We build small automation cells for workshops and sell them through dealers, who keep asking for an arm that can load machines and pack parts beside people.
Please design a six-axis collaborative robot arm with a two-finger gripper; we plan to build 400 a year.

1. It carries 5 kg in the gripper, also at full stretch, and reaches at least 700 mm from the shoulder axis to the tool flange.
2. Every joint turns at 180°/s. Base and tool turn at least 300° each way.
3. It returns to a point within ±0.1 mm at the tool flange.
4. The gripper takes parts up to 80 mm wide and 5 kg, thin plates included, and holds them at full speed. It shuts within 1.5 s. Customers have no compressed air.
5. If power fails or a stop is pressed while the loaded arm stands still at full stretch, the load sinks less than 10 mm and stays gripped.
6. It works without a fence, feels a contact and stops, to ISO 10218-1 and ISO/TS 15066.
7. The arm is sealed to IP54. No cable shows between base and tool end, and no screw heads collect dirt above the foot.
8. It stands on our 230 mm bench plate: four M8 threads, 90° apart on a 176 mm circle, and two 6 mm dowels opposite each other on that circle, midway between threads.
9. The tool flange follows ISO 9409-1-50-4-M6.
10. Our cabinet supplies 48 V DC fused at 20 A, EtherCAT and two stop lines, all through one M23 hybrid plug.
11. Arm and gripper weigh at most 28 kg, so that two people can set them up.
12. A dealer's technician can change any electronics in the arm with hand tools while it stays on its bench.
13. We have lathes, mills, a sheet laser, press brakes, welding, printers and a paint line; suppliers cast, forge, mould, stamp, extrude, cut gears, heat-treat, anodise and fit circuit boards.

---

**What full stretch asks of the joints**

The arm lying level with 5 kg between the pads sizes almost everything. I choose 380 mm from shoulder to elbow, 243 mm on to the wrist's pitch axis and 180 mm to the flange: 803 mm, where 700 is asked. With the gripper open, the pads' middle is another 198.5 mm out, so the part hangs 1.0 m from the shoulder: 5 × 9.81 × 1.0 = 49 N m. Beyond the shoulder I estimate 14.4 kg of arm and gripper, centred 0.49 m out, which adds 69 N m. J2 therefore carries 118 N m. The same sum gives 54 at J3 and 25 at J5.

For the layout I compare six separate joint housings, each with its own drive, with three L-shaped housings that hold two crossing joints and share a two-axis drive. The first needs six boards and twelve power plugs in the chain, the second three and six. I take the second. The upper arm stands 160 mm beside the base axis and the elbow leads back, so the forearm folds past it with 160 − 55 − 48 = 57 mm between the tubes.

A wrist with all three axes meeting would be easier to control. But its pitch joint is 98 mm long before its drive, and a fork round that would be wider than the 96 mm forearm. I put the wrist beside the forearm instead, with J6 116 mm off J4. The price is that the controller must solve the joint angles by iteration.

**Gears, motors and brakes**

A planetary gear with 3 arcminutes of backlash would let the flange move 0.7 mm at 803 mm. I use strain-wave gears of 100:1, each with a crossed-roller bearing that also carries the link. With the flexspline fixed, the ratio is 101:1.

J2 gets size 25, rated 87 and peak 204 N m; size 20 stops at 104, below the standing load. J3 gets size 20 (49/104), because size 17 may bear a mean load of only 51 N m. J5 gets size 17 (30/69). J1, J4 and J6 repeat their neighbours' sizes. J4 sees about 28 N m with the hand bent square to the forearm. J6 sees only off-centre grips: 50 mm is 2.5 N m. J1 has no gravity torque, but its bearing takes about 120 N m as tilt, which I must still check against the bearing's rating.

Through a gear of 72%, J2's motor gives 118 / (101 × 0.72) = 1.62 N m and is rated 1.63. J3 needs 0.74 of 0.77 and J5 0.34 of 0.42. Acceleration comes from the peaks: J2 has 204 − 118 = 86 N m left for an estimated 12 kg m², so it reaches full speed upward in about 0.45 s.

Each joint is a cartridge round an 18 mm cable bore: output flange, gear, seal, frameless motor, spring-applied brake and two encoders. The brakes hold 2, 1 and 0.6 N m at the motor, or 202, 101 and 61 N m through the ratio. A cable tube carries the output's angle back to a 19-bit ring, whose step is 0.01 mm at the flange.

At J2 twelve M5 screws on a 56 mm circle hold the link. At peak torque each must hold 204 / (0.028 × 12) = 607 N by friction.

**Shells, seams and lids**

The shells are hollow elbows that narrow at the joint seats, so a steel core could not be drawn out. At 400 a year I have them sand-cast in A356-T6 round sand cores, with 4.5 mm walls (6 mm in the foot), then milled and painted. The upper arm could be one casting 490 mm long. I split it, which keeps each core short, and pay with a spigot, ten screws, two dowels and an O-ring. At that seam, allowing 30% for the countersinks, 118 N m makes about 5 MPa.

Each elbow is cut on a slant and closed by a moulded PC-ABS lid on hidden snap studs. The opening admits the drive or the screwdriver for the link screws. Its foam gasket is squeezed from 1.5 to 1 mm. Silicone bands cover the seams; at each joint a greased lip runs 0.3 mm tight on the shell that turns beside it. O-rings seal the pilots.

Motor housings, shafts and flanges are turned from bar, since only two of each size go into an arm. Flanges are 7075 for their threads, housings 6061.

**Cables and drives**

Two power wires and a bus cable with the stop lines run through the bores in three plugged lengths, and twist inside J1 to J5. J6 is too short for that, so a capsule slip ring lies in its tube. The drives' transistors press on gap pads on a milled aluminium plate screwed to the casting. Either stop line alone shuts the bridges off and drops the brakes, whatever the controller does. Shunts in the bridges are to measure motor current, from which a contact is felt.

**A grip that stays without power**

Sliding jaws would need rails longer than the opening, exposed to chips. I use parallel links on pins. A 1 N m gear motor with a brake turns a Tr 10 × 1.5 screw; its nut moves a double rack between two pinions on the cranks. The ratio is 44:1 and I assume 32% efficiency: 7 N m per crank and about 1.3 kN along the screw. Thrust bearings at both ends keep that out of the gearhead.

The linkage changes its leverage. A finger presses with about 215 N when open and 72 N when shut. Its pads also move 21.6 mm forward as they close, which the controller must allow for.

**Building and servicing it**

Cartridges are assembled on the bench and screwed into their shells. The arm then goes up from the foot: shoulder, two arm halves, elbow, forearm, wrist, tool end. Drives follow through the lid openings, then lids and gripper. A drive comes out after its lid, its plugs, a cable tie, a slit grommet and four screws. J1's link screws are reached from under the foot, so changing that joint means unbolting the arm.

**Check against the brief**

- Payload at stretch: to be tested. The gears stay within their limits for mean load (140 and 64 N m), but J2 and J3 are above their ratings. Turning under that load all the time, J2's gear would last (87/118)³ = 0.4 of its nominal life; its life in real work must be worked out from a customer's cycle. J2's motor has under 1% in hand on estimated masses, and nothing with thin parts, which sit up to 21.6 mm further out, or once the wrist's offset is turned into the arm's plane. J2 must get a stronger motor, chosen on weighed parts, which lengthens the joint.
- Reach: met, 803 mm.
- Speed: to be tested under full load, since 180°/s takes 3,030 rpm, 1% above the motors' rated speed. Base and tool turn 360° each way, 60° more than asked: met. How long the cables that twist in J1 to J5 will last has still to be tested.
- Repeatability: to be tested.
- Gripper: it opens 90 mm for parts of 80 mm, met. It shuts in 5.3 screw turns, about 1 s of the 1.5 s allowed, at 320 rpm idle: met. It needs no air.
- Grip at full speed: missed. With its weight and the pull of a shoulder swing in line, 5 kg needs 5 × (9.8 + 9.9) = 98 N. With a friction of 0.5 the pads give that from about 40 mm width up; thinner work is limited to 3.5 kg, all without margin. With elbow and wrist at full speed as well, the pull reaches π² × (0.38 + 4 × 0.243 + 9 × 0.379) = 47 m/s² and the need 5 × (9.8 + 47) = 284 N, which the gripper gives at no width, so the controller must slow such moves until linkage, screw and motor are laid out anew for 2 × 284 = 568 N at every width, the usual factor of two, and still shut within 1.5 s on the tool socket's 36 W. That adds weight, for which J3's motor has only 4% in hand, so it must be chosen anew too.
- Power loss: about 2 mm of sinking in the 20 ms before the brakes bite, and 3 mm more while they stop it. That is 5 mm by estimate from the shoulder alone; elbow and wrist add to it, so this is to be tested. The gripper's brake keeps the part.
- Contact and both standards: missed, and how surely a contact is felt is to be tested. At 3.1 m/s the stretched arm's 12 kg would hit a chest (40 kg, 25 N/mm) with 1.5 kN, where ISO/TS 15066 allows 280 N. Near people no point of arm, gripper or part may pass 0.5 m/s, which makes 1.5 × 0.5 / 3.1 = 0.24 kN and slows the work. A hand caught against the bench or a machine cannot give way, and the lasting force on it may be only 140 N. At 75 N/mm, 0.14 m/s makes 0.14 × √(12 × 75,000) = 133 N, so that is the limit wherever a hand can be caught. Both speeds count on the stretched arm: folded, it has more mass behind the point of contact, so they must be worked out for each pose, with measured masses. The safety-rated monitor that holds both limits has still to be worked out. The open linkage can pinch and must be shrouded; the pads may press fully only at the part's known width.
- IP54: to be tested. It covers the arm, not the gripper. Splashes could creep in under the foot and by its screw holes, so a foam gasket lies in a groove 1 mm deep in its underside, round the rim and round each hole, and the bench squeezes it from 1.5 to 1 mm. The dowel holes leave no land for it and end blind, 12 mm deep; the bench's dowels may stand no higher. The tool flange's threads run through into the housing, so four M6 plugs with sealing rings, not in the model yet, must come in the box, for when no tool is fitted.
- Hidden cables: met; only the gripper's own short cable shows, at the tool end. Screw heads: met; nine sunk heads on the gripper would collect dirt, so rubber plugs fill the holes above them.
- Bench plate: met; the 208 mm foot fits the 230 mm plate, with four holes for M8 and, midway, two 6 mm dowel holes on the 176 mm circle. Tool flange: met, 63 mm across with a 31.5 mm recess, four M6 threads and a 6 mm pin hole on a 50 mm circle.
- Supply: 180 W in usual work is 4 A. Short peaks near 25 A need a slow fuse; to be tested. Whether the cabinet has one, and a 52 V shunt regulator for the braking energy, must still be asked. Power, EtherCAT and both stop lines enter by one M23 hybrid connector: met.
- Mass: 24 kg by estimate, which leaves 28 − 24 = 4 kg for the stronger motors and gripper, so it must be weighed again with them. The gripper may take at most 1.5 kg of that: 54 + 1.5 × 9.81 × 0.5 = 61 N m, and thin parts and the wrist's offset bring J3's gear close to its limit of 64.
- Electronics changed on the bench: met for the drives and the tool board. Encoder boards sit behind the drives and take longer; to be tried.
- Six lid moulds at 400 a year each: not costed.

Not yet in the model that follows:

- Holding up release: J2's motor, grip force and with it J3's motor, pinching, the safety-rated monitor of speed near people.
- Before delivery: the four M6 plugs for the tool flange.

design.py (build123d, millimetres) builds the pieces and their assembly, and ends with product, the parts list, where each made piece names the folder of its shop programs. Its other words: bodies: what moves as one, the first standing still; joins: how the copies of a body hold; joints: a tree, each at 0 in the pose drawn; loops: pins that close a linkage; couples: gears, screws, belts and cables; cables: drawn only; order: each copy with the way it comes from, and how far; show: about six seconds of the product at work; stands: false if it is held, hung or bolted down; mounted: what a wall, door or bench holds; yearly: how many are made in a year; spec: the ratings, loads, sizes and flows of such a product; drives: what moves each axis; tools: tool points with their payload. Part 1 of 4:

FILE: design.py
"""Six-axis collaborative arm of three double-joint modules, with a two-finger linkage gripper."""

import functools
import math
from dataclasses import dataclass

from build123d import *


# ---------------------------------------------------------------- axes
SHOULDER_HEIGHT = 312  # table to J2
UPPER_ARM = 380  # J2 to J3
FOREARM = 243
TOOL_REACH = 180  # J5 to the tool flange
ARM_OFFSET = 160  # the upper arm stands so far beside J1 and J4
WRIST_OFFSET = 116  # J6 lies so far beside J4
POSE = (24.5, 32.2, -85, 32, -42.3, 24)  # J1 to J6, from the arm standing straight up
LIMITS = (360, 135, 150, 360, 180, 360)  # each way from there; the controller also keeps the links from meeting
JOINT_SPEED = 180  # degrees a second
RATIO = 101  # flexspline fixed, circular spline driven

# ---------------------------------------------------------------- fits and threads
SLIP = 0.04  # comes off a spigot or running pin
BOND = 0.05  # play of a bonded seat
LEAD_IN = 0.5
SEAM_GAP = 0.5  # between the castings at a joint
BAND_GAP = 0.3  # between a band's edge and the shell that turns beside it
BAND_LAP, LIP_T, LIP_GRIP = 2.5, 1, 0.3  # a band's lip reaches so far over that shell, and its bead is so much tighter
BAND_GRIP = 0.08  # a band in a closed groove is so much smaller than its seat
CORD, GROOVE_DEPTH, GROOVE_W = 1.5, 1.15, 2  # an O-ring on a pilot is squeezed by a fifth
PITCH = {2: 0.4, 2.5: 0.45, 3: 0.5, 4: 0.7, 5: 0.8, 6: 1, 8: 1, 10: 1.5, 20: 1.5}  # M8 and M20 are connector threads
CLEARANCE = {2.5: 2.9, 3: 3.4, 4: 4.5, 5: 5.5, 6: 6.6, 8: 9}
HEAD = {2: 3.8, 2.5: 4.5, 3: 5.5, 4: 7, 5: 8.5, 6: 10, 8: 13}  # ISO 4762
KEY = {2: 1.5, 2.5: 2, 3: 2.5, 4: 3, 5: 4, 6: 5, 8: 6}
WASHER = {4: (9, 0.8), 5: (10, 1)}  # ISO 10673, captive under the head


# ---------------------------------------------------------------- joint cartridges
# In a cartridge z points to the output, and z = 0 is the face that the gear stands on.
TUBE_BORE, TUBE_D, TUBE_GROUND = 18, 20, 19.99  # 20 g5
SHAFT_BORE, SHAFT_D, SHAFT_HEAD, SHAFT_END, SHAFT_FLATS, FLAT_LENGTH = 21, 25, 30, 24, 23.4, 7
SHAFT_SEAT, SHAFT_SHANK, SHAFT_TAIL = SHAFT_D + 0.01, SHAFT_D - 0.02, SHAFT_END - 0.03  # 25 k5 under the front bearing, which slides over the rest
SLEEVE_OUTSIDE = 28.4  # of what bears on the inner rings
BEARING_D, BEARING_W, BEARING_LIP = 37, 7, 34  # 6805
HOUSING_GROOVE, FLANGE_GROOVE = -10, 2.5  # O-rings: in the cartridge's z, and above the circular spline
FRONT_BEARING, NOSE_D, NOSE_TOP, PARTITION = -1, 40.6, 11, -3
CLIP_GROOVE, CLIP_GROOVE_W = 23.9, 1.3  # DIN 471 25 x 1.2
STATOR_TOP, END_TURNS = -8, 4
CAM_PCD, CAM_COUNT, CAM_COLLAR, CAM_HEADS, GEAR_PILOT, GEAR_BRIM = 26, 6, 33, 31, 1.5, 3
CAM_NOSE, CAM_BORE, CAM_SEAL_D, SEAL_W, TUBE_SEAT = 22, 20.5, 28, 4, 5.5  # the seal in the output flange runs on the cam's nose
PLATE_SPIGOT, WAVE_T, LEAD_HOLE, LEAD_SLOT, LEAD_NOTCH, PHASE_WIRE = 2.5, 1, 8, 5, 7, 2
# In size 17 a guide takes the motor's wires out to the brake's rim: its slot, the radius of its back, its wall, its keepers' length
GUIDE_SLOT, GUIDE_R, GUIDE_T, KEEPER_L = 9, 28, 1, 3
BRAKE_ANGLE, PILLAR_ANGLE, PILLAR_PCD = 30, 60, 56
SHORT_PILLAR, LONG_PILLAR, PILLAR_STUD, PILLAR_THREAD, PCB = 6, 8, 4, 5, 1.6
RING_BORE, RING_D, RING_T, HEAD_H, READ_GAP = 30, 44, 1.6, 1.5, 0.5  # the encoder rings, and the heads that read them
HUB_D, HUB_LIP, HUB_SCREW = 32, 0.8, 2.5
TAIL_BEARING = (TUBE_D, 27, 4)  # 6704
CLOCK_PIN, CLOCK_SUNK = 3, 5.5  # the dowel that lets a cartridge into its shell one way only
GUARD_D, GUARD_T, GUARD_SEAT, GUARD_BOSS = 24, 3, 2, 27
# J6 is too short for the harness to twist in. A slip ring lies in its tube, and an arm on a pillar holds the core by its flats.
CAPSULE_D, CAPSULE_L, CAPSULE_RIM, CORE_D, CORE_FLATS, CORE_L = 16, 36, 1, 9, 6, 3
ARM_PILLAR, ARM_STUD, ARM_T, ARM_W, ARM_FORK, ARM_PLAY = 10, 6, 1.5, 7, 12, 0.15
TOOL_TRUNK = ((1.5, -2, 2.4), (1.5, 2, 2.4), (-2.5, 0, 2.2))  # its leads, the 48 V pair and the bus: place on the tool's side, diameter
WEB, DOWEL = 5, 4  # the wall of a link that is screwed to an output flange, and its dowel

# ---------------------------------------------------------------- drives
# On a drive x points to the roll joint and z to the cover; z = 0 is the board's underside.
BOARD_R, BOARD_END, BOARD_CORNER, BOARD_BORE = 33.5, 37, 4, 19
BOARD_SCREWS = ((-29, 0), (25, 29), (25, -29), (32.5, 0))
# Sockets that come in pairs stand at +y for the pitch joint and at -y for the roll joint.
MOTOR_SOCKET, BRAKE_SOCKET, POWER_SOCKET = (22, 17), (26.5, 5.75), (-21.5, 15.75)
BUS_SOCKETS, ENCODER_SOCKETS = ((13.75, 9.75), (13.75, 16.5)), ((16.5, -12.5), (10.25, -12.5))
MOTOR_POLES, POWER_POLES = (3, 3.5), (2, 5)  # count and pitch: MR30 and XT30
SOCKET_L, PLUG_L, PLUG_NOSE, PLUG_H, READER_SOCKET = 13, 7, 5.5, 5.2, (2, 27.5)
TRUNK = ((0, -4.5, 2.4), (0.5, 0.5, 2.4), (-5, 0, 3))  # the 48 V pair and the bus: place in the board's bore, diameter
TIE_REACH, TIE_BORE, SADDLE_T = 10, 6.4, 1
HEAT_T, HEAT_GAP, HEAT_BORE, HEAT_BOSS, HEAT_FOOT_D, HEAT_FOOT_H = 3, 2.5, 34, 6.5, 7.5, 2  # the plate under the board
HEAT_SEAT, SPOT_D, SPOT_DEPTH, SHELF_W, SHELF_T = -HEAT_GAP - HEAT_T - HEAT_FOOT_H, 8, 1, 10, 11  # and the shell's shelves for it
NARROW_FOOT, WIDE_FOOT = (31.5, 28.5), (48, 38)
HEAT_OUTLINES = {NARROW_FOOT: ((BOARD_END, BOARD_R),), WIDE_FOOT: ((BOARD_END, 18), (53, 35), (53, 43), (44, 43), (20, BOARD_R))}
GAP_PAD, GAP_PAD_AT = (19, 14, 2), (10.25, 24)


@dataclass(frozen=True)
class Size:
    """One of the three joint sizes: catalogue sizes of gear, motor and brake, and what follows from them."""

    number: int
    d: float  # over the crossed-roller bearing
    ring_h: float
    ring_pcd: float
    screw: float
    ring_screw: float  # length
    out_d: float  # circular spline
    out_z: float
    out_pcd: float
    out_screw: float  # length
    cup_d: float  # inside the flexspline
    cam_w: float
    cam_seat: float  # from the face of the circular spline down to the shaft
    cam_web: float
    cam_screw: tuple
    flange_d: float
    flange_t: float
    link_pcd: float
    link_screw: tuple
    link_count: int
    way_d: float  # cable way in the link
    stator_d: float
    stator_bore: float
    stack: float
    brake_h: float
    seat_t: float  # flange of the motor housing
    rated: float
    peak: float

    body_d = property(lambda g: g.stator_d + 12)
    brake_pcd = property(lambda g: g.stator_d + 6)
    lead_r = property(lambda g: g.stator_d / 2 - 2.5)
    guided = property(lambda g: g.lead_r < GUIDE_R)
    lead_hole = property(lambda g: GUIDE_SLOT if g.guided else LEAD_HOLE)
    lead_slot = property(lambda g: GUIDE_SLOT if g.guided else LEAD_SLOT)
    spline_z = property(lambda g: g.out_z - g.cam_w - 1)
    cam_z = property(lambda g: g.out_z - g.cam_seat)
    flange_z = property(lambda g: g.out_z + g.flange_t)
    heads_z = property(lambda g: g.ring_h + g.screw + 1.5)
    ring_thread = property(lambda g: g.ring_screw - g.ring_h - g.seat_t + 1.5)
    seat_back = property(lambda g: -g.seat_t - g.ring_thread - 5)
    rear_z = property(lambda g: STATOR_TOP - g.stack - END_TURNS - 3)
    plate_z = property(lambda g: g.rear_z - BEARING_W)
    brake_z = property(lambda g: g.plate_z - g.brake_h)
    shaft_z = property(lambda g: g.brake_z - 4)
    reader_z = property(lambda g: g.brake_z - LONG_PILLAR - PCB)
    motor_ring_z = property(lambda g: g.reader_z + PCB + HEAD_H + READ_GAP)
    output_ring_z = property(lambda g: g.reader_z - HEAD_H - READ_GAP - RING_T)
    tail_z = property(lambda g: g.shaft_z - 1 - TAIL_BEARING[2])
    tube_z = property(lambda g: g.output_ring_z - 4 + HUB_LIP)
    seal_z = property(lambda g: max(g.out_z - GEAR_PILOT, g.cam_z + g.cam_web + g.cam_screw[0] + 0.5))
    tube_top = property(lambda g: g.seal_z + SEAL_W + TUBE_SEAT)
    boss_z = property(lambda g: g.tube_top + 1 + GUARD_SEAT)
    board_z = property(lambda g: g.brake_z - 20)


#          no.  crossed roller      circular spline  cam and its screws   flange  link screws        motor       brake, seat, N m
G25 = Size(25, 110, 22, 102, 4, 35, 85, 34, 77, 25, 61, 10, 8, 3, (2, 8), 88, 10, 56, (5, 14), 12, 42, 80, 50, 34, 16, 4, 87, 204)
G20 = Size(20, 90, 19, 84, 3, 30, 70, 29, 62, 20, 49, 9, 8, 3, (2, 8), 72, 8, 40, (5, 14), 10, 30, 64, 40, 22, 14, 4, 49, 104)
G17 = Size(17, 80, 16, 74, 3, 25, 60, 27, 54, 20, 42, 8, 10.5, 8.5, (2, 12), 63, 8, 38, (4, 12), 8, 28, 54, 34, 12, 13, 3, 30, 69)


@dataclass(frozen=True)
class Joint:
    size: Size
    mouth: float  # z at which the module's shell ends
    band: float  # from there to the far edge of the seam band
    r: float  # of the skin at the seam
    clock: float = 0  # the cartridge is turned so far in its shell, for its wires to pass a cover's lug


J1, J2 = Joint(G25, 3.5, 8, 62), Joint(G25, 19, 5, 60)
J3, J4 = Joint(G20, 17, 5, 49), Joint(G20, 7, 9, 48)
J5, J6 = Joint(G17, 2, 5, 43), Joint(G17, 24, 10, 43, 30)
JOINTS = (J1, J2, J3, J4, J5, J6)

# ---------------------------------------------------------------- skin
WALL, COVER_WALL, COVER_RIB, BAND_T = 4.5, 2.5, 1.5, 1.2
GASKET_T, GASKET_GAP = 1.5, 1
BOSS_D, LUG_D, LUG_DEPTH = 5.2, 9, 6
STUD_THREAD, STUD_SHANK, STUD_NECK, STUD_HEAD, STUD_HEAD_L, STUD_BARB = 2.5, 5, 2.3, 3, 2, 0.15
CATCH_D, CATCH_RIM, CATCH_L, CATCH_T, CATCH_DEPTH, CATCH_FINGER = 5, 5.6, 6.5, 0.25, 9, (1.6, 6)
PRY_AT, PRY_D, PRY_DEPTH = (13, 50), 14, 5  # in the plane of the forearm's cover
DRAFT = 1
FOOT_D, FOOT_RIM, FOOT_TOP, FOOT_WALL = 208, 8, 154, 6
FLARE = ((101, 9.5), (88, 23), (76.5, 46), (67.5, 80), (J1.r, 134))  # the foot's hollow curve
FOOT_PCD, FOOT_ANGLE, POCKET_D, POCKET_FLOOR, FOOT_DOWEL = 176, -4, 16, 10, 6
FOOT_SEAL_D, HOLE_SEAL_D, FOOT_SEAL_W = 202, 16, 3  # the gasket's groove in the underside: round the rim, round each screw hole, its width
TABLE_SCREW = (8, 25)
INLET_ANGLE, INLET_TILT, INLET_SEAT, INLET_SINK = 110, 11, 26, 1.5  # the connector, at the back of the foot
MID_BAND, MID_R, MID_BORE, MID_SPIGOT, MID_WAY, MID_SCREWS = 12, 55, 99, 20, 78, 10  # seam of the upper arm
# Behind the screws the bore steps down by a ramp, so that the O-ring passes their holes with 0.65 to spare
MID_STEP, MID_RAMP, MID_SEAL, MID_LAND, MID_GROOVE = -10, 30, 97, 96.8, -13.5
MID_LEDGE, MID_DOWEL, MID_DOWEL_PCD, MID_DOWEL_SUNK = -MID_SPIGOT - 0.5, 5, 87, 6  # two dowels keep J2 and J3 parallel


@dataclass(frozen=True)
class Elbow:
    """An L-shaped shell. Its axes cross at the origin: the long leg runs along +x, the short one along +y."""

    short_r: float
    short: float  # to the mouth of the short leg
    long_r: float
    bend: float  # where the long leg begins to bend
    end_r: float
    long: float  # to the mouth of the long leg
    full: tuple  # how far each leg runs on into the corner: 1 is a ball, less a softer bend
    heel: float  # where the cover's plane cuts the back of the short leg
    tip: float  # and the back of the long leg
    catches: tuple  # the cover's studs, in its plane; those off its middle are pairs


SHOULDER = Elbow(J2.r, 75, J1.r, 96, J1.r, SHOULDER_HEIGHT - FOOT_TOP - SEAM_GAP, (1, 1), 42, 86, ((70, 0), (15, 51), (-55, 42)))
ARM_ROOT = Elbow(J2.r, ARM_OFFSET - SHOULDER.short - SEAM_GAP, MID_R, 140, MID_R, 214, (1, 0.7), 66, 116, ((87, 0), (20, 48), (-70, 41)))
ELBOW = Elbow(J3.r, 76, J3.r, 80, J4.r, 140, (1, 1), 13, 70, ((47, 0), (-20, 38)))
ARM_HEAD = Elbow(J3.r, ARM_OFFSET - ELBOW.short - SEAM_GAP, MID_R, 130, MID_R, UPPER_ARM - ARM_ROOT.long, (0.9, 0.8), 68, 106, ((79, 0), (20, 45), (-65, 34)))
FORE = Elbow(J5.r, 60.5, J4.r, 90, J4.r, FOREARM - ELBOW.long - SEAM_GAP, (1, 0.7), 37, 86, ((51, 0), (15, 37), (-41, 32)))
WRIST = Elbow(J5.r, WRIST_OFFSET - FORE.short - SEAM_GAP, J6.r, 69, J6.r, 143, (1, 1), 42, 64, ((52, 0), (-20, 36.5)))

# ---------------------------------------------------------------- tool end, in the z of cartridge J6
TOOL_FACE = TOOL_REACH - WRIST.long + J6.mouth
TOOL_D, TOOL_NECK, TOOL_TOP, TOOL_ROOM, TOOL_PORTS = 73, 70, 55, 48, 44.2
DARK_RING_D, DARK_RING_W = 78, 4
TOOL_LIP_ROOT = 2  # of the band, past the wrist's mouth
FLANGE_D, FLANGE_T, FLANGE_PCD, FLANGE_RECESS, FLANGE_DEPTH, FLANGE_PIN = 63, 11, 50, 31.5, 6, 6  # ISO 9409-1-50-4-M6
FLANGE_SCREW_PCD, FLANGE_SCREW_ANGLE, FLANGE_DOWEL_PCD = 54, -24, 56
BUTTON_ANGLE, SOCKET_ANGLE, PORT_SINK = -90, 180, 0.6
TOOL_BOARD_BORE, TOOL_PILLAR_PCD, FLANGE_POCKET, FLANGE_POCKET_DEPTH = 20, 40, 41, 3
# The sockets stand on top of the tool board and face its bore: angle, depth, width and height
HEADER_R, POWER_HEADER, BUS_HEADER = 12, (0, 7, 8, 4.8), (90, 4.5, 8, 3)
PORT_HEADERS = ((BUTTON_ANGLE, 4.5, 4, 3), (SOCKET_ANGLE, 4.5, 10, 3))

# ---------------------------------------------------------------- gripper
# Its pieces are drawn flat: x across the opening, y from the tool flange forward, z through the pins.
COUPLING_D, COUPLING_T, COUPLING_SKIRT = 73, 4, 5.5
BASE_D, BASE_TOP = 75, 16
BAR, BAR_NIP = (44, 20, 12), 0.06  # the cases close on the base's bar so much before they meet
CASE_T, LOBE_T, CASE_EDGE, POCKET_R = 26, 15, 2.5, 3.5
CASE_OUTLINE = ((26, BASE_TOP), (31, 62), (26.5, 88), (26.5, 118), (22.5, 139), (10, 149))
LOBE_OUTLINE = ((44, BASE_TOP), (45, 34), (43, 56), (33, 72), (33, 91), (23, 101))
LOBE_END = 98  # where a lobe runs into the case
CASE_SCREWS = ((14, 22), (20, 78))  # from underneath
GRIPPER_LEAD, CABLE_WAY, SLEEVE_D, SLEEVE_L = 3.5, (-39.5, 20), 5.5, 6
MODULE, WHEEL_TEETH, WHEEL_W, PRESSURE_ANGLE, BACKLASH = 1, 21, 8, 20, 0.1
RACK_W, RACK_L, RACK_T, RACK_TEETH = 19, 13, 16.8, 4  # across its two pitch lines
WHEEL_R = MODULE * WHEEL_TEETH / 2
WHEEL = (RACK_W / 2 + WHEEL_R, 110)
AXLE_D, AXLE_L, KEY_PIN, KEY_PCD = 5, 40, 3, 11.2
SPINDLE_D, SPINDLE_LEAD, SPINDLE_NECK, RUN_OUT = 10, 1.5, 8, 2.5  # Tr 10 x 1.5, DIN 103
SPINDLE_REAR, SPINDLE_COLLAR, SPINDLE_FROM, SPINDLE_SHOULDER, COLLAR_D = 87, 94.5, 98.5, 124, 11
CROSS_PIN, CROSS_PIN_WALL, CROSS_PIN_SLIT, CROSS_PIN_AT = (1.5, 8), 0.3, 0.2, 4.3  # spring pin ISO 8752 through the motor's shaft
PIN_SLOT = (1.8, 2.5)  # in the lead screw, as wide as the pin's free ends
NUT_D, NUT_FLANGE, NUT_FLANGE_T, NUT_TAIL = 13, 15, 1.5, 2.3
NUT_GROOVE, NUT_GROOVE_W = 12.5, 1.1  # for a snap ring SW 13
THRUST, REAR_THRUST, RADIAL = (6, 14, 5), (8, 16, 5), (4, 9, 4)  # bore, outside and width of the lead screw's bearings F6-14M, F8-16M and 684
THRUST_PLATE_T, END_PLAY = 4, 0.1
SPINDLE_JOURNAL = SPINDLE_SHOULDER + THRUST[2] + 0.5
THRUST_SEAT = SPINDLE_COLLAR - REAR_THRUST[2] - END_PLAY
FRAME_REAR, FRAME_FRONT, FRAME_W, FRAME_T, FRAME_SLOT = 88, 134.5, 49, 28, 17
NOSE_SCREW, NOSE_SINK = (0, 131), 5  # the screw between the two pin heads
MOTOR_D, MOTOR_L, MOTOR_PILOT, MOTOR_PILOT_L, MOTOR_SHAFT = 22, 54, 15, 2, 4
MOTOR_FLANGE, MOTOR_HOLES, MOTOR_FACE = (26, FRAME_T - 0.4), (20, 22.6), FRAME_REAR - THRUST_PLATE_T
BOOT_L, MOTOR_LEAD = 20, 9  # from the motor's rear end
CRANK_PIN = (49, 105)
LINK_PIVOTS = ((6, 141), (16, 134))
LINK_RUN = (44, 34)  # from a pivot to the finger, open
ROD_PIN = (70, 165)
ROD_CORNER = (36, 8.5)  # along the push rod and inward from it
LINK_W, LINK_T, CRANK_T, CRANK_HUB, KNUCKLE_T, SIDE_PLAY, FORK_DEPTH, FORK_R = 9, 26, 16.6, 17, 10, 0.3, 12, 3.2
PAD_X, PAD_T, TIP_FROM, TIP_TO, TIP_W, TIP_T = 45, 2, 181, 216, 22, 8
TANG_L, TIP_SCREWS, TIP_SINK = 13, (3.5, 9.5), 4  # from the fingertip's rear end
PIN_D, PIN_HEAD, PIN_GROOVE = 4, 7, 3.2  # DIN 6799 3.2
CRANK_L = math.dist(WHEEL, CRANK_PIN)
ROD_L = math.dist(CRANK_PIN, ROD_PIN)
LINK_L = math.hypot(*LINK_RUN)
FINGER_PINS = tuple((x + LINK_RUN[0], y + LINK_RUN[1]) for x, y in LINK_PIVOTS)
CRANK_FORKS = ((-13, 15, WHEEL_W + 0.1),)
LINK_FORKS = ((LINK_L - FORK_DEPTH, LINK_L + LINK_W, KNUCKLE_T + SIDE_PLAY),)
ROD_FORKS = ((-LINK_W, FORK_DEPTH, CRANK_T + SIDE_PLAY), (ROD_L - FORK_DEPTH, ROD_L + LINK_W, KNUCKLE_T + SIDE_PLAY))


def crank_angle(stroke):
    """The crank's heading once its finger has gone so far inward."""
    rise = math.sqrt(LINK_L**2 - (LINK_RUN[0] - stroke) ** 2) - LINK_RUN[1]
    x, y = ROD_PIN[0] - stroke - WHEEL[0], ROD_PIN[1] + rise - WHEEL[1]
    span = math.hypot(x, y)
    return math.degrees(math.atan2(y, x) - math.acos((CRANK_L**2 + span**2 - ROD_L**2) / (2 * CRANK_L * span)))


GRIP_TRAVEL = round(crank_angle(PAD_X) - crank_angle(0), 2)  # from open until the pads meet
RACK_Y = WHEEL[1] - WHEEL_R * math.radians(crank_angle(0)) + math.pi * MODULE / 2  # its middle, open

UP = (Align.CENTER, Align.CENTER, Align.MIN)
DOWN = (Align.CENTER, Align.CENTER, Align.MAX)
OVER = Rot(180, 0, 0)
MOTOR_MOUTHS, POWER_MOUTHS = ([Pos(x + SOCKET_L, side * y) for side in (1, -1)] for x, y in (MOTOR_SOCKET, POWER_SOCKET))
SADDLE = Pos(*BOARD_SCREWS[-1], PCB)


# ================================================================ features
def circle_of(pcd, count, z=0, start=0):
    """Places on a screw circle."""
    return [Rot(0, 0, start + 360 * k / count) * Pos(pcd / 2, 0, z) for k in range(count)]


def within(frame, places):
    return [frame * place for place in places]


def flipped(places):
    return [place * OVER for place in places]


def chamfered(corners):
    """The points of an outline of (r, z) corners; a third number breaks that corner."""
    points = []
    for before, corner, after in zip([corners[-1], *corners], corners, [*corners[1:], corners[0]]):
        if len(corner) == 2:
            points.append(corner)
            continue
        for other in (before, after):
            share = corner[2] / math.dist(corner[:2], other[:2])
            points.append(tuple(a + (b - a) * share for a, b in zip(corner[:2], other[:2])))
    return points


def turn(corners, frame=Location(), mode=Mode.ADD):
    """Revolves an outline of (r, z) corners about the z of frame."""
    plane = Plane(frame)
    outline = Face(Wire.make_polygon([plane.from_local_coords((r, 0, z)) for r, z in chamfered(corners)]))
    revolve(outline, Axis(plane.origin, plane.z_dir), mode=mode)


def ring(bore, d, z0, z1):
    return [(bore / 2, z0), (d / 2, z0), (d / 2, z1), (bore / 2, z1)]


def groove(bore, z):
    """The O-ring's groove in a pilot that goes into that bore."""
    return ring(bore - 2 * GROOVE_DEPTH, bore + 1, z - GROOVE_W / 2, z + GROOVE_W / 2)


@dataclass
class Holes:
    """Like holes, each running down the -z of its place. kind: drill, flat (a counterbore), sink, ream, bore or tap."""

    kind: str
    d: float
    depth: float
    places: list
    through: bool = False

    @property
    def pilot(self):
        """Diameter and depth of the drill that goes first."""
        d = {"tap": round(self.d - PITCH.get(self.d, 0), 2), "ream": round(self.d - (0.1 if self.d < 3 else 0.2), 1)}.get(self.kind, self.d)
        more = {"tap": 2 * PITCH.get(self.d, 0), "ream": 1}.get(self.kind, 0)
        return d, self.depth + (0 if self.through else more)


def drill(sets):
    for holes in sets:
        with Locations(*holes.places):
            if holes.kind == "sink":
                Cone(1.5, holes.d - 1.5, holes.d - 3, mode=Mode.SUBTRACT)
                continue
            Cylinder(holes.d / 2, holes.depth, align=DOWN, mode=Mode.SUBTRACT)
            if holes.pilot[1] > holes.depth:
                Cylinder(holes.pilot[0] / 2, holes.pilot[1], align=DOWN, mode=Mode.SUBTRACT)


# ================================================================ skin
@functools.cache
def skin(e, wall=0.0, past=0.0, on_cover=False):
    """The outer body of an elbow, or the room inside a wall: the round of the short leg flows through the mitre into
    that of the long leg. past lengthens both legs; on_cover lays it on the cover's plane."""
    rs, rl, re = e.short_r - wall, e.long_r - wall, e.end_r - wall
    sections = [
        lambda c, s: (rs * c, e.short + past, rs * s),
        lambda c, s: (rs * c, e.short, rs * s),
        lambda c, s: (rs * c, e.short + (rl * c - e.short) * e.full[0], rs * s),
        lambda c, s: (e.bend + (rs * c - e.bend) * e.full[1], rl * c, rl * s),
        lambda c, s: (e.bend, rl * c, rl * s),
        lambda c, s: (e.long, re * c, re * s),
        lambda c, s: (e.long + past, re * c, re * s),
    ]
    spans = [sections[1:5], sections[4:6], *([sections[:2], sections[5:]] if past else [])]
    half_round, weights = ((1, 0), (1, 2), (-1, 2), (-1, 0)), [1, 1 / 3, 1 / 3, 1]
    laid = cover_plane(e).offset(GASKET_GAP).to_local_coords if on_cover else Vector
    row = lambda section, side: [laid(Vector(section(c, side * s))) for c, s in half_round]
    sides = [Face.make_bezier_surface([row(section, side) for section in span], [weights] * len(span)) for span in spans for side in (1, -1)]
    ends = [Face(Wire([Edge.make_bezier(*row(section, side), weights=weights) for side in (1, -1)])) for section in (sections[0], sections[-1])]
    return Solid(Shell(sides + ends))


def cover_plane(e):
    """The slanted face under a cover: the origin midway between heel and tip, x toward the tip, z outward."""
    heel, tip = Vector(-e.short_r, e.heel), Vector(e.tip, -e.long_r)
    return Plane((heel + tip) / 2, x_dir=tip - heel, z_dir=(tip - heel).cross(Vector(0, 0, 1)))


@functools.cache
def rim(e, wall=0.0):
    """The oval that the cover stands on, in the cover's own plane."""
    return skin(e, wall, on_cover=True).split(Plane.XY, Keep.TOP).faces().filter_by(Plane.XY)[0]


@functools.cache
def catches(e):
    """The places of the studs in the cover's plane, each with its x toward the rim"""
    return [Pos(x, side * y) * Rot(0, 0, 90 * side) for x, y in e.catches for side in ((1, -1) if y else (0,))]


def tongues(places, d, z=0.0):
    """Round-ended tongues from the places out past the wall."""
    with BuildSketch(Plane.XY.offset(z), mode=Mode.PRIVATE) as sketch:
        with Locations(*[place * Pos(20, 0) for place in places]):
            SlotCenterToCenter(40, d)
    return sketch.sketch


def lugs(e, up=1.0):
    """The lugs that take the cover's studs"""
    with BuildPart(mode=Mode.PRIVATE) as part:
        extrude(tongues(catches(e), LUG_D, -LUG_DEPTH), LUG_DEPTH + up)
    return [cover_plane(e).location * lug for lug in part.solids()]


def pitch_seat(e, joint):
    """Where the cartridge sits in a module's short leg."""
    return Plane((0, e.short - joint.mouth, 0), x_dir=(1, 0, 0), z_dir=(0, 1, 0)).location


DRIVE_SEATS = {SHOULDER: (J2, WIDE_FOOT), ELBOW: (J3, NARROW_FOOT), WRIST: (J5, NARROW_FOOT)}


def drive_seat(e):
    """Where the drive stands in a module, behind the pitch joint's tail."""
    joint, _ = DRIVE_SEATS[e]
    return pitch_seat(e, joint) * Pos(0, 0, joint.size.board_z) * OVER


def both_sides(spot, z=0.0):
    return [Pos(spot[0], side * spot[1], z) for side in (1, -1)]


def shelves(e):
    """The two shelves that carry a module's heat plate"""
    if e not in DRIVE_SEATS:
        return []
    places = [place * Rot(0, 0, angle) for place, angle in zip(both_sides(DRIVE_SEATS[e][1]), (90, -90))]
    with BuildPart(mode=Mode.PRIVATE) as part:
        extrude(tongues(places, SHELF_W, HEAT_SEAT + SPOT_DEPTH), -SHELF_T)
    return [drive_seat(e) * shelf for shelf in part.solids()]


def shelf_holes(e):
    if e not in DRIVE_SEATS:
        return []
    feet = lambda z: within(drive_seat(e), both_sides(DRIVE_SEATS[e][1], z))
    return [Holes("flat", SPOT_D, SPOT_DEPTH, feet(HEAT_SEAT + SPOT_DEPTH)), Holes("tap", 3, 6.5, feet(HEAT_SEAT))]


def roll_seat(e, joint):
    return Plane((e.long - joint.mouth, 0, 0), x_dir=(0, -1, 0), z_dir=(1, 0, 0)).location * Rot(0, 0, joint.clock)


def pitch_cup(e, joint):
    """Where the cartridge stands whose output carries a link's short leg."""
    return Plane((0, e.short + SEAM_GAP + joint.mouth, 0), x_dir=(1, 0, 0), z_dir=(0, -1, 0)).location


FOOT_CUP = Rot(0, 0, FOOT_ANGLE) * Pos(0, 0, FOOT_TOP + SEAM_GAP + J1.mouth) * OVER
FORE_CUP = Plane((FORE.long + SEAM_GAP + J4.mouth, 0, 0), x_dir=(0, 1, 0), z_dir=(-1, 0, 0)).location
ROOT_SEAM = Plane((ARM_ROOT.long, 0, 0), x_dir=(0, 1, 0), z_dir=(1, 0, 0)).location
HEAD_SEAM = Plane((ARM_HEAD.long, 0, 0), x_dir=(0, 1, 0), z_dir=(-1, 0, 0)).location
INLET = Rot(0, 0, INLET_ANGLE) * Pos(FLARE[3][0], 0, FLARE[3][1]) * Rot(0, 90 - INLET_TILT, 0) * Pos(0, 0, -INLET_SINK)


def ring_screws(g, z):
    return circle_of(g.ring_pcd, 12, z, 15)


def output_screws(g, z):
    return circle_of(g.out_pcd, 16, z, 11.25)


def link_screws(g, z):
    return circle_of(g.link_pcd, g.link_count, z, 180 / g.link_count)


def link_dowel(g, z):
    return circle_of(g.link_pcd, 1, z)


def clock_pin(g, z):
    return circle_of(g.ring_pcd, 1, z)


def cam_screws(z):
    return circle_of(CAM_PCD, CAM_COUNT, z)


def brake_screws(g, z):
    return flipped(circle_of(g.brake_pcd, 3, z, BRAKE_ANGLE))


def pillars(z):
    return flipped(circle_of(PILLAR_PCD, 3, z, PILLAR_ANGLE))


def seam_screws(r):
    return [place * Rot(0, 90, 0) for place in circle_of(2 * r, MID_SCREWS, -MID_BAND / 2, 180 / MID_SCREWS)]


def web_holes(g):
    return [
        Holes("drill", CLEARANCE[g.link_screw[0]], WEB, flipped(link_screws(g, g.flange_z)), True),
        Holes("ream", DOWEL + 0.03, WEB, flipped(link_dowel(g, g.flange_z)), True),
    ]


@dataclass
class Mouth:
    """The end of a casting, about the z of frame: the bore that locates, the boss cast inside it, the outlines machined
    away, its holes."""

    frame: Location
    pilot: float
    boss: list
    cuts: list
    holes: list

    def __post_init__(self):
        for holes in self.holes:
            holes.places = within(self.frame, holes.places)


def seat_mouth(frame, joint, past=1):
    """Takes a cartridge: a pilot bore and a shoulder with twelve threads and a dowel; the bore runs so far past its boss.
    Outside is the track of the band's lip"""
    g = joint.size
    room, r, low = g.d / 2 + 0.3, joint.r - BAND_T, joint.mouth - BAND_LAP - BAND_GAP
    track = [(r, low), (joint.r + 2, low), (joint.r + 2, joint.mouth + 1), (r - 1 - LEAD_IN, joint.mouth + 1), (r, joint.mouth - LEAD_IN)]
    bore = [(0, g.seat_back - past), (g.body_d / 2, g.seat_back - past), (g.body_d / 2, -g.seat_t, LEAD_IN), (room, -g.seat_t), (room, joint.mouth + 1), (0, joint.mouth + 1)]
    holes = [Holes("tap", g.screw, g.ring_thread, ring_screws(g, -g.seat_t)), Holes("ream", CLOCK_PIN - 0.02, CLOCK_SUNK, clock_pin(g, -g.seat_t))]
    return Mouth(frame, g.body_d, ring(0, 2 * joint.r - 2, g.seat_back, joint.mouth + 5), [bore, track], holes)


def pad_d(g):
    """The machined pad that the link's screws bear on."""
    return g.link_pcd + WASHER[g.link_screw[0]][0] + 0.5


def cup_mouth(frame, joint):
    """Takes an output flange: a pilot bore and a web with a cable way."""
    g = joint.size
    nose, back, room = joint.mouth + SEAM_GAP, g.flange_z + WEB, g.d / 2 + 0.3
    boss = [(0, nose - 5), (joint.r - 1, nose - 5), (joint.r - 1, g.heads_z + 5), (g.flange_d / 2 + 4.5, back - 1), (pad_d(g) / 2, back - 1), (pad_d(g) / 2, back), (0, back)]
    bore = [(0, nose - 1), (room, nose - 1), (room, g.heads_z), (g.flange_d / 2, g.heads_z, LEAD_IN), (g.flange_d / 2, g.flange_z), (g.way_d / 2, g.flange_z, LEAD_IN), (g.way_d / 2, back + 1), (0, back + 1)]
    rebate = ring(2 * (joint.r - BAND_T), 2 * joint.r + 4, nose - 1, joint.mouth + joint.band)
    return Mouth(frame, g.flange_d, boss, [bore, rebate], web_holes(g))


def socket_mouth():
    """The upper arm's seam: this half has the socket, a ledge with the dowels and the band's rebate. Inside"""
    rebate, back = ring(2 * (MID_R - BAND_T), 2 * MID_R + 4, -MID_BAND, 1), MID_LEDGE - MID_DOWEL_SUNK - 3
    ramp = (MID_BORE - MID_SEAL) / 2 / math.tan(math.radians(MID_RAMP))
    bore = [
        (0, back - 1), (MID_WAY / 2, back - 1), (MID_WAY / 2, MID_LEDGE), (MID_SEAL / 2, MID_LEDGE), (MID_SEAL / 2, MID_STEP - ramp),
        (MID_BORE / 2, MID_STEP), (MID_BORE / 2, -LEAD_IN), (MID_BORE / 2 + 1, 1 - LEAD_IN), (0, 1 - LEAD_IN),
    ]
    holes = [
        Holes("ream", MID_DOWEL - 0.02, MID_DOWEL_SUNK, circle_of(MID_DOWEL_PCD, 2, MID_LEDGE)),
        Holes("drill", CLEARANCE[4], 5, seam_screws(MID_R - BAND_T), True),
        Holes("sink", 9.6, 0, seam_screws(MID_R - BAND_T)),
    ]
    return Mouth(ROOT_SEAM, MID_BORE, ring(0, 2 * MID_R - 2, back, 5), [bore, rebate], holes)


def spigot_mouth():
    """The upper arm's seam: this half has the spigot"""
    r = (MID_BORE - SLIP) / 2
    holes = [Holes("ream", MID_DOWEL + 0.02, MID_DOWEL_SUNK, flipped(circle_of(MID_DOWEL_PCD, 2, -MID_SPIGOT))), Holes("tap", 4, 7.2, seam_screws(r))]
    return Mouth(HEAD_SEAM, MID_WAY, ring(MID_WAY, 2 * MID_R - 2, -5, 6), [], holes)


def mouths(e):
    """The short leg's end, then the long leg's."""
    return {
        SHOULDER: lambda: (seat_mouth(pitch_seat(e, J2), J2, 18), seat_mouth(roll_seat(e, J1), J1)),  # bored on past the cover's lugs
        ARM_ROOT: lambda: (cup_mouth(pitch_cup(e, J2), J2), socket_mouth()),
        ARM_HEAD: lambda: (cup_mouth(pitch_cup(e, J3), J3), spigot_mouth()),
        ELBOW: lambda: (seat_mouth(pitch_seat(e, J3), J3), seat_mouth(roll_seat(e, J4), J4)),
        FORE: lambda: (cup_mouth(pitch_cup(e, J5), J5), cup_mouth(FORE_CUP, J4)),
        WRIST: lambda: (seat_mouth(pitch_seat(e, J5), J5, 30), seat_mouth(roll_seat(e, J6), J6)),  # bored on through the cover's lugs
    }[e]()


def lug_holes(e):
    """The sockets' holes and, at the forearm's rim, the notch for prying its cover off."""
    face = cover_plane(e).location
    notch = [Holes("flat", PRY_D, PRY_DEPTH, [face * Pos(*PRY_AT)])] if e == FORE else []
    return [Holes("flat", CATCH_D, CATCH_DEPTH, within(face, [Pos(place.position) for place in catches(e)])), *notch]


def make_shell(e):
    """A hollow cast elbow, open under its cover."""
    with BuildPart() as room:
        add(skin(e, WALL, past=1))
        for mouth in mouths(e):
            turn(mouth.boss, mouth.frame, Mode.SUBTRACT)
        add(lugs(e) + shelves(e), mode=Mode.SUBTRACT)
    with BuildPart() as shell:
        add(skin(e))
        split(bisect_by=cover_plane(e), keep=Keep.BOTTOM)
        add(room.part, mode=Mode.SUBTRACT)
        if e == ARM_HEAD:
            r, land = (MID_BORE - SLIP) / 2, MID_LAND / 2
            turn([(MID_WAY / 2, -MID_SPIGOT), (land, -MID_SPIGOT, LEAD_IN), (land, MID_STEP), (r, MID_STEP, LEAD_IN), (r, 0), (MID_WAY / 2, 0)], HEAD_SEAM)
            turn(groove(MID_SEAL, MID_GROOVE), HEAD_SEAM, Mode.SUBTRACT)
        if e == FORE:  # room for the cutter that faces the screws' pad
            turn(ring(0, pad_d(G20) + 0.6, G20.flange_z + WEB, G20.flange_z + WEB + 3), FORE_CUP, Mode.SUBTRACT)
        for mouth in mouths(e):
            for cut in mouth.cuts:
                turn(cut, mouth.frame, Mode.SUBTRACT)
            drill(mouth.holes)
        drill(lug_holes(e) + shelf_holes(e))
    return shell.part


def cover_outside(e):
    """The smooth dome of a cover."""
    with BuildPart() as dome:
        add(skin(e, on_cover=True))
        split(bisect_by=Plane.XY, keep=Keep.TOP)
    return dome.part


def cover_inside(e):
    """The room under a cover, less the ribbed bosses of its studs"""
    height, pilot = 0.6 * e.long_r, 0.4 * STUD_THREAD
    lean = height * math.tan(math.radians(DRAFT))
    with BuildPart() as bosses:
        for place in catches(e):
            turn([(0, -1), (BOSS_D / 2, -1), (BOSS_D / 2 + lean, height), (0, height)], place)
            loft([tongues([place], COVER_RIB, -1).face(), tongues([place], COVER_RIB + 2 * lean, height).face()], ruled=True)
            turn([(0, -1), (pilot, -1), (pilot - 0.6 * lean, height), (0, height)], place, Mode.SUBTRACT)
    with BuildPart() as room:
        add(skin(e, COVER_WALL, on_cover=True))
        split(bisect_by=Plane.XY.offset(-0.5), keep=Keep.TOP)
        add(bosses.part, mode=Mode.SUBTRACT)
    return room.part


def make_cover(e):
    outside, inside = cover_outside(e), cover_inside(e)
    with BuildPart() as cover:
        add(outside)
        add(inside, mode=Mode.SUBTRACT)
    return cover.part


def make_gasket(e):
    """Self-adhesive closed-cell foam between shell and cover"""
    outer, inner = rim(e, 0.3), rim(e, WALL - 1)
    with BuildPart() as gasket:
        extrude(outer, GASKET_T, dir=(0, 0, 1))
        extrude(inner, GASKET_T, dir=(0, 0, 1), mode=Mode.SUBTRACT)
        with Locations(*catches(e)):
            Hole(CATCH_RIM / 2 + 0.2)
    return gasket.part


def make_snap_stud():
    """Cuts its own thread in a cover's boss; z = 0 is under its collar, which stops on the socket's rim and so sets the gasket's squeeze"""
    neck, head, collar, stop, barb = STUD_NECK / 2, STUD_HEAD / 2, CATCH_RIM / 2, GASKET_GAP - CATCH_T, GASKET_GAP + CATCH_L
    top = barb + STUD_HEAD_L
    outline = [(0, -STUD_SHANK), (STUD_THREAD / 2, -STUD_SHANK, 0.4), (STUD_THREAD / 2, 0), (collar, 0), (collar, stop), (neck, stop), (neck, barb), (head, barb + STUD_BARB), (head, top, 0.45), (0, top)]
    return make_keyed(outline, 1.5, top, 1.5)


def make_snap_socket():
    """A rolled sleeve with a rim, in a shell's lug. Four fingers are lanced from its wall and close behind the stud's head.
    The head bends them by 0.35 (0.36% strain), or by 0.6 (0.63%) if the stud stands 0.25 off; they have 0.95 of room"""
    neck, r, t, (width, length) = STUD_NECK / 2, (CATCH_D - BOND) / 2, CATCH_T, CATCH_FINGER
    root, chord = length - CATCH_L, math.sqrt(r**2 - (width / 2 + 0.1) ** 2)
    with BuildPart() as socket:
        turn([(r - t, -CATCH_L), (r, -CATCH_L), (r, 0), (CATCH_RIM / 2, 0), (CATCH_RIM / 2, t), (r - t, t)], Rot(0, 0, 45))
        with Locations(Rot(0, 0, 45) * Pos(r, 0)):
            Box(2, 0.2, 3 * CATCH_L, mode=Mode.SUBTRACT)
        with Locations(*circle_of(2 * r, 4, root)):
            Box(2, width + 0.3, length, align=DOWN, mode=Mode.SUBTRACT)
        with BuildSketch(*(Plane.XZ.rotated((0, 0, 90 * k)) for k in range(4))):
            Polygon((neck, -CATCH_L), (neck + t, -CATCH_L), (chord, root), (chord - t, root), align=None)
        extrude(amount=width / 2, both=True)
    return socket.part


def foot_holes():
    top = FLARE[2][1]
    return [
        Holes("flat", POCKET_D, top - POCKET_FLOOR, circle_of(FOOT_PCD, 4, top, FOOT_ANGLE)),
        Holes("drill", CLEARANCE[8], POCKET_FLOOR, flipped(circle_of(FOOT_PCD, 4, 0, FOOT_ANGLE)), True),
        Holes("ream", FOOT_DOWEL, 12, flipped(circle_of(FOOT_PCD, 2, 0, FOOT_ANGLE - 45))),  # blind, to keep water out
        Holes("flat", INLET_SEAT, 3, [INLET * Pos(0, 0, 3)]),
        Holes("tap", 20, FOOT_WALL, [INLET], True),
    ]


def flare(wall, bottom, top):
    """Half the section of the foot, or of the room inside its wall."""
    curve = [(r - wall, z - wall / 3) for r, z in FLARE]
    edge, lean = FOOT_D / 2 - wall, math.tan(math.radians(1.1 * DRAFT))
    with BuildSketch(Plane.XZ, mode=Mode.PRIVATE) as section:
        with BuildLine():
            Polyline(curve[0], (edge - lean * FOOT_RIM, FOOT_RIM - wall / 3), (edge - lean * bottom, bottom), (0, bottom), (0, top), (curve[-1][0] - lean * (top - curve[-1][1]), top), curve[-1])
            Spline(*curve)
        make_face()
    return section.sketch


def foot_room(bottom=-1):
    """The hollow of the foot, less the bosses of its screws and dowels"""
    mouth = cup_mouth(FOOT_CUP, J1)
    with BuildPart() as room:
        revolve(flare(FOOT_WALL, bottom, FOOT_TOP), Axis.Z)
        turn(mouth.boss, FOOT_CUP, Mode.SUBTRACT)
        with Locations(*circle_of(FOOT_PCD, 4, -5, FOOT_ANGLE)):
            Cone(POCKET_D / 2 + 4, POCKET_D / 2 + 6, 70, align=UP, mode=Mode.SUBTRACT)
        with Locations(*circle_of(FOOT_PCD + 6, 2, -5, FOOT_ANGLE - 45)):
            Cone(8.5, 10, 70, align=UP, mode=Mode.SUBTRACT)
    return room.part


def foot_track(less=0.0):
    """The way of the foot's gasket: round the rim, with a loop round each screw hole"""
    half = FOOT_SEAL_W / 2 - less
    with BuildSketch(mode=Mode.PRIVATE) as track:
        Circle(FOOT_SEAL_D / 2 + half)
        Circle(FOOT_SEAL_D / 2 - half, mode=Mode.SUBTRACT)
        with Locations(*circle_of(FOOT_PCD, 4, 0, FOOT_ANGLE)):
            Rectangle((FOOT_SEAL_D - FOOT_PCD) / 2, 2 * half, align=(Align.MIN, Align.CENTER))
            Circle(HOLE_SEAL_D / 2 + half)
            Circle(HOLE_SEAL_D / 2 - half, mode=Mode.SUBTRACT)
    return track.sketch


def make_foot_gasket():
    """Self-adhesive closed-cell foam; it stands proud of the foot until the bench squeezes it"""
    outline = foot_track(0.1)
    with BuildPart() as gasket:
        extrude(Pos(0, 0, GASKET_GAP - GASKET_T) * outline, GASKET_T, dir=(0, 0, 1))
    return gasket.part


def make_foot():
    mouth, room = cup_mouth(FOOT_CUP, J1), foot_room()
    with BuildPart() as foot:
        revolve(flare(0, 0, FOOT_TOP), Axis.Z)
        add(room, mode=Mode.SUBTRACT)
        for cut in mouth.cuts:
            turn(cut, FOOT_CUP, Mode.SUBTRACT)
        drill(mouth.holes + foot_holes())
        extrude(foot_track(), GASKET_GAP, dir=(0, 0, 1), mode=Mode.SUBTRACT)
    return foot.part


def band_lip(r):
    """Bridges the seam and seals on the other shell with a bead; z = 0 is that shell's mouth"""
    inside, bead = r - LIP_T, r - BAND_T - LIP_GRIP
    return [(inside, SEAM_GAP), (inside, 1.5 - BAND_LAP), (bead, 0.7 - BAND_LAP), (inside, -BAND_LAP), (r, -BAND_LAP)]


def band_outline(joint):
    seat = joint.r - BAND_T + BOND / 2
    return [(seat, SEAM_GAP), *band_lip(joint.r), (joint.r, joint.band), (seat, joint.band)]


NECK_SEAT = (TOOL_NECK + BOND) / 2
MID_BAND_OUTLINE = ring(2 * (MID_R - BAND_T) - BAND_GRIP, 2 * MID_R, 0, MID_BAND)
TOOL_BAND_OUTLINE = [  # too thick to be peeled off a core: its lip is longer, and all of the bead's bore
    (NECK_SEAT, TOOL_LIP_ROOT), (J6.r - BAND_T - LIP_GRIP, TOOL_LIP_ROOT), *band_lip(J6.r)[2:], (J6.r, TOOL_LIP_ROOT),
    (J6.r - 1, 5), (DARK_RING_D / 2 + 0.5, J6.band), (NECK_SEAT, J6.band),
]


def make_round(outline, holes=(), grooves=()):
    """A piece that is one revolved outline, its grooves and its holes."""
    with BuildPart() as piece:
        turn(outline)
        for one in grooves:
            turn(one, mode=Mode.SUBTRACT)
        drill(holes)
    return piece.part


def make_band(outline):
    return make_round(outline)


def make_dark_ring():
    return make_round(ring(TOOL_NECK - BAND_GRIP, DARK_RING_D, 0, DARK_RING_W))


# ================================================================ cartridge: made pieces
def housing_outline(g):
    pilot, body, brim, seat = (g.body_d - SLIP) / 2, g.body_d / 2 - 0.5, (g.d - 14 - SLIP) / 2, (BEARING_D + 0.03) / 2
    return [
        (seat, NOSE_TOP, 0.3), (NOSE_D / 2, NOSE_TOP, 0.3), (NOSE_D / 2, GEAR_PILOT), (brim, GEAR_PILOT, 0.3), (brim, 0),
        (g.d / 2, 0, 0.3), (g.d / 2, -g.seat_t, 0.3), (pilot, -g.seat_t), (pilot, -14), (body, -16), (body, g.rear_z, 0.3),
        (g.stator_d / 2, g.rear_z, LEAD_IN), (g.stator_d / 2, STATOR_TOP), (g.stator_d / 2 - 1.2, STATOR_TOP), (g.stator_d / 2 - 1.2, PARTITION),
        (BEARING_LIP / 2, PARTITION), (BEARING_LIP / 2, FRONT_BEARING), (seat, FRONT_BEARING),
    ]


def housing_holes(g):
    return [
        Holes("drill", CLEARANCE[g.screw], g.seat_t, ring_screws(g, 0), True),
        Holes("ream", CLOCK_PIN + 0.02, g.seat_t, clock_pin(g, 0), True),
        Holes("tap", 3, 7.5, brake_screws(g, g.rear_z)),
    ]


def make_motor_housing(g):
    return make_round(housing_outline(g), housing_holes(g), [groove(g.body_d, HOUSING_GROOVE)])


def plate_outline(g):
    spigot, top, body = (g.stator_d - SLIP) / 2, g.rear_z + PLATE_SPIGOT, g.body_d / 2 - 0.5
    return [
        (BEARING_LIP / 2 - 1, top), (spigot, top, LEAD_IN), (spigot, g.rear_z), (body, g.rear_z, 0.3), (body, g.plate_z, 0.3),
        (BEARING_D / 2, g.plate_z, 0.3), (BEARING_D / 2, g.rear_z + WAVE_T), (BEARING_LIP / 2 - 1, g.rear_z + WAVE_T),
    ]


def plate_holes(g):
    return [
        Holes("drill", 3.2, BEARING_W, brake_screws(g, g.plate_z), True),
        Holes("drill", g.lead_hole, BEARING_W + PLATE_SPIGOT, [Pos(g.lead_r, 0, g.plate_z) * OVER], True),
    ]


def make_brake_plate(g):
    with BuildPart() as plate:
        turn(plate_outline(g))
        drill(plate_holes(g))
        with Locations((g.lead_r, 0, g.plate_z)):  # the motor's wires are laid in from the rim, with their plug on
            Box(g.body_d / 2 - g.lead_r, g.lead_slot, BEARING_W + PLATE_SPIGOT, align=(Align.MIN, Align.CENTER, Align.MIN), mode=Mode.SUBTRACT)
    return plate.part


def shaft_outline(g, stock=0.0):
    """stock is left on the journals and on the seal's track, which are ground."""
    seat, shank, head, tail = (d / 2 + stock for d in (SHAFT_SEAT, SHAFT_SHANK, SHAFT_HEAD, SHAFT_TAIL))
    shoulder, step = FRONT_BEARING + BEARING_W, g.brake_z
    return [
        (SHAFT_BORE / 2, g.cam_z), (head, g.cam_z, 0.3 + stock), (head, shoulder, 0.6 + stock), (seat, shoulder), (seat, FRONT_BEARING), (shank, FRONT_BEARING - 1),
        (shank, step, 0.2 + stock), (tail, step), (tail, g.shaft_z, 0.3 + stock), (SHAFT_BORE / 2, g.shaft_z),
    ]


def shaft_holes(g):
    return [Holes("tap", g.cam_screw[0], g.cam_screw[1] - g.cam_web + 1, cam_screws(g.cam_z))]


def make_motor_shaft(g):
    with BuildPart() as shaft:
        turn(shaft_outline(g))
        turn(ring(CLIP_GROOVE, SHAFT_HEAD, g.plate_z - CLIP_GROOVE_W, g.plate_z), mode=Mode.SUBTRACT)
        with Locations(*circle_of(SHAFT_FLATS + 4, 2, g.brake_z + FLAT_LENGTH)):  # the flats that drive the brake disc and the encoder hub
            Box(4, SHAFT_D, 20, align=DOWN, mode=Mode.SUBTRACT)
        drill(shaft_holes(g))
    return shaft.part


SPACER_OUTLINE = ring(SHAFT_D + BOND, SLEEVE_OUTSIDE, 0, END_TURNS + 3)


def make_bearing_spacer():
    """Between the rotor and the rear bearing, which stops on it."""
    return make_round(SPACER_OUTLINE)

def flange_outline(g):
    pilot, seat, low, seal = (g.cup_d + 4 - SLIP) / 2, (TUBE_D + BOND) / 2, g.out_z - GEAR_PILOT, CAM_SEAL_D / 2
    recess = [(CAM_HEADS / 2, low), (CAM_HEADS / 2, g.seal_z)] if g.seal_z > low else []  # in size 17 the cam's screws stand proud
    return [
        (GUARD_D / 2, g.boss_z, 0.3), (GUARD_BOSS / 2, g.boss_z, LEAD_IN), (GUARD_BOSS / 2, g.flange_z), (g.flange_d / 2 - SLIP, g.flange_z, LEAD_IN),
        (g.flange_d / 2 - SLIP, g.out_z, 0.3), (pilot, g.out_z), (pilot, low, 0.3), *recess, (seal, g.seal_z, LEAD_IN), (seal, g.seal_z + SEAL_W),
        (seat, g.seal_z + SEAL_W, LEAD_IN), (seat, g.tube_top), (TUBE_BORE / 2, g.tube_top), (TUBE_BORE / 2, g.boss_z - GUARD_SEAT), (GUARD_D / 2, g.boss_z - GUARD_SEAT),
    ]


def flange_holes(g):
    return [
        Holes("drill", CLEARANCE[g.screw], g.flange_t, output_screws(g, g.flange_z), True),
        Holes("flat", HEAD[g.screw] + 0.5, g.screw + 0.3, output_screws(g, g.flange_z)),
        Holes("tap", g.link_screw[0], g.flange_t + GEAR_PILOT, link_screws(g, g.flange_z), True),
        Holes("ream", DOWEL - 0.02, g.flange_t + GEAR_PILOT, link_dowel(g, g.flange_z), True),
    ]


def make_output_flange(g):
    return make_round(flange_outline(g), flange_holes(g), [groove(g.flange_d, g.out_z + FLANGE_GROOVE)])


def tube_outline(g, stock=0.0):
    """Ground, so that it slides through the tail bearing."""
    r = TUBE_GROUND / 2 + stock
    return [(TUBE_BORE / 2, g.tube_top), (r, g.tube_top, 0.3 + stock), (r, g.tube_z, 0.3 + stock), (TUBE_BORE / 2, g.tube_z)]


def make_cable_tube(g):
    return make_round(tube_outline(g))


# Each encoder hub stops with its lip on the end of its shaft or tube, at z = 0; its shoulder then sets the ring's gap.
# With their set screws out the hubs come off, and brake, output flange and gear are free. They suit all three sizes.
MOTOR_SHOULDER, OUTPUT_SHOULDER = G17.motor_ring_z + RING_T - G17.shaft_z, G17.output_ring_z - G17.tube_z
MOTOR_SET, OUTPUT_SET = 1.55, 1.3  # z of the set screws


def motor_hub_outline():
    bore, ring_seat, seat, end = SHAFT_END / 2, (RING_BORE - 0.02) / 2, (TAIL_BEARING[1] + 0.02) / 2, G17.tail_z - G17.shaft_z
    floor = end + TAIL_BEARING[2]
    return [
        (bore, 3.5, 0.3), (HUB_D / 2, 3.5), (HUB_D / 2, MOTOR_SHOULDER), (ring_seat, MOTOR_SHOULDER), (ring_seat, end, 0.3), (seat, end, 0.3),
        (seat, floor), (seat - 1, floor), (seat - 1, -HUB_LIP), (SHAFT_BORE / 2, -HUB_LIP), (SHAFT_BORE / 2, 0), (bore, 0),
    ]


def output_hub_outline():
    ring_seat, end = (RING_BORE - 0.02) / 2, G17.tail_z - 0.5 - G17.tube_z
    return [
        (TUBE_D / 2, end, 0.3), (ring_seat, end, 0.3), (ring_seat, OUTPUT_SHOULDER), (HUB_D / 2, OUTPUT_SHOULDER), (HUB_D / 2, -HUB_LIP),
        (TUBE_BORE / 2, -HUB_LIP), (TUBE_BORE / 2, 0), (TUBE_D / 2, 0),
    ]


def hub_screw(r, z):
    return Pos(r, 0, z) * Rot(0, 90, 0)


def hub_holes(bore, z):
    return [Holes("tap", HUB_SCREW, (HUB_D - bore) / 2 + 0.1, [hub_screw(HUB_D / 2, z)], True)]


def make_motor_hub():
    return make_round(motor_hub_outline(), hub_holes(SHAFT_END, MOTOR_SET))


def make_output_hub():
    return make_round(output_hub_outline(), hub_holes(TUBE_D, OUTPUT_SET))


# ================================================================ cartridge: bought pieces
def make_flexspline(g):
    r, top = g.cup_d / 2, g.out_z - 2
    outline = [(g.d / 2 - 7, 0, 0.3), (g.d / 2, 0), (g.d / 2, GEAR_BRIM), (r + 0.5, GEAR_BRIM), (r + 0.5, g.spline_z), (r + 1, g.spline_z), (r + 1, top), (r, top), (r, GEAR_BRIM - 0.5), (g.d / 2 - 7, GEAR_BRIM - 0.5)]
    return make_round(outline, [Holes("drill", CLEARANCE[g.screw], GEAR_BRIM, ring_screws(g, GEAR_BRIM))])


def raceway(g, play):
    """The V in which the crossed rollers run."""
    r, z = g.out_d / 2 + play, g.ring_h / 2
    return [(r, z - 2.5), (r + 2.5, z), (r, z + 2.5)]


def make_roller_outer_ring(g):
    r = g.out_d / 2
    outline = [(g.d / 2, g.ring_h), (g.d / 2, GEAR_BRIM), (r + SLIP, GEAR_BRIM), *raceway(g, SLIP), (r + SLIP, g.ring_h - 4), (r + 4, g.ring_h - 4), (r + 4, g.ring_h)]
    return make_round(outline, [Holes("drill", CLEARANCE[g.screw], g.ring_h, ring_screws(g, g.ring_h))])


def make_roller_inner_ring(g):
    outline = [(g.cup_d / 2 + 1.5, GEAR_BRIM + 0.5), (g.out_d / 2, GEAR_BRIM + 0.5), *raceway(g, 0), (g.out_d / 2, g.spline_z), (g.cup_d / 2 + 1.5, g.spline_z)]
    return make_round(outline, [Holes("tap", g.screw, 10, output_screws(g, g.spline_z))])


def make_circular_spline(g):
    teeth, pilot = g.cup_d / 2 + 1.1, g.cup_d / 2 + 2
    outline = [(teeth, g.spline_z), (g.out_d / 2, g.spline_z), (g.out_d / 2, g.out_z), (pilot, g.out_z, 0.3), (pilot, g.out_z - 2), (teeth, g.out_z - 2)]
    return make_round(outline, [Holes("drill", CLEARANCE[g.screw], g.cam_w + 1, output_screws(g, g.out_z))])
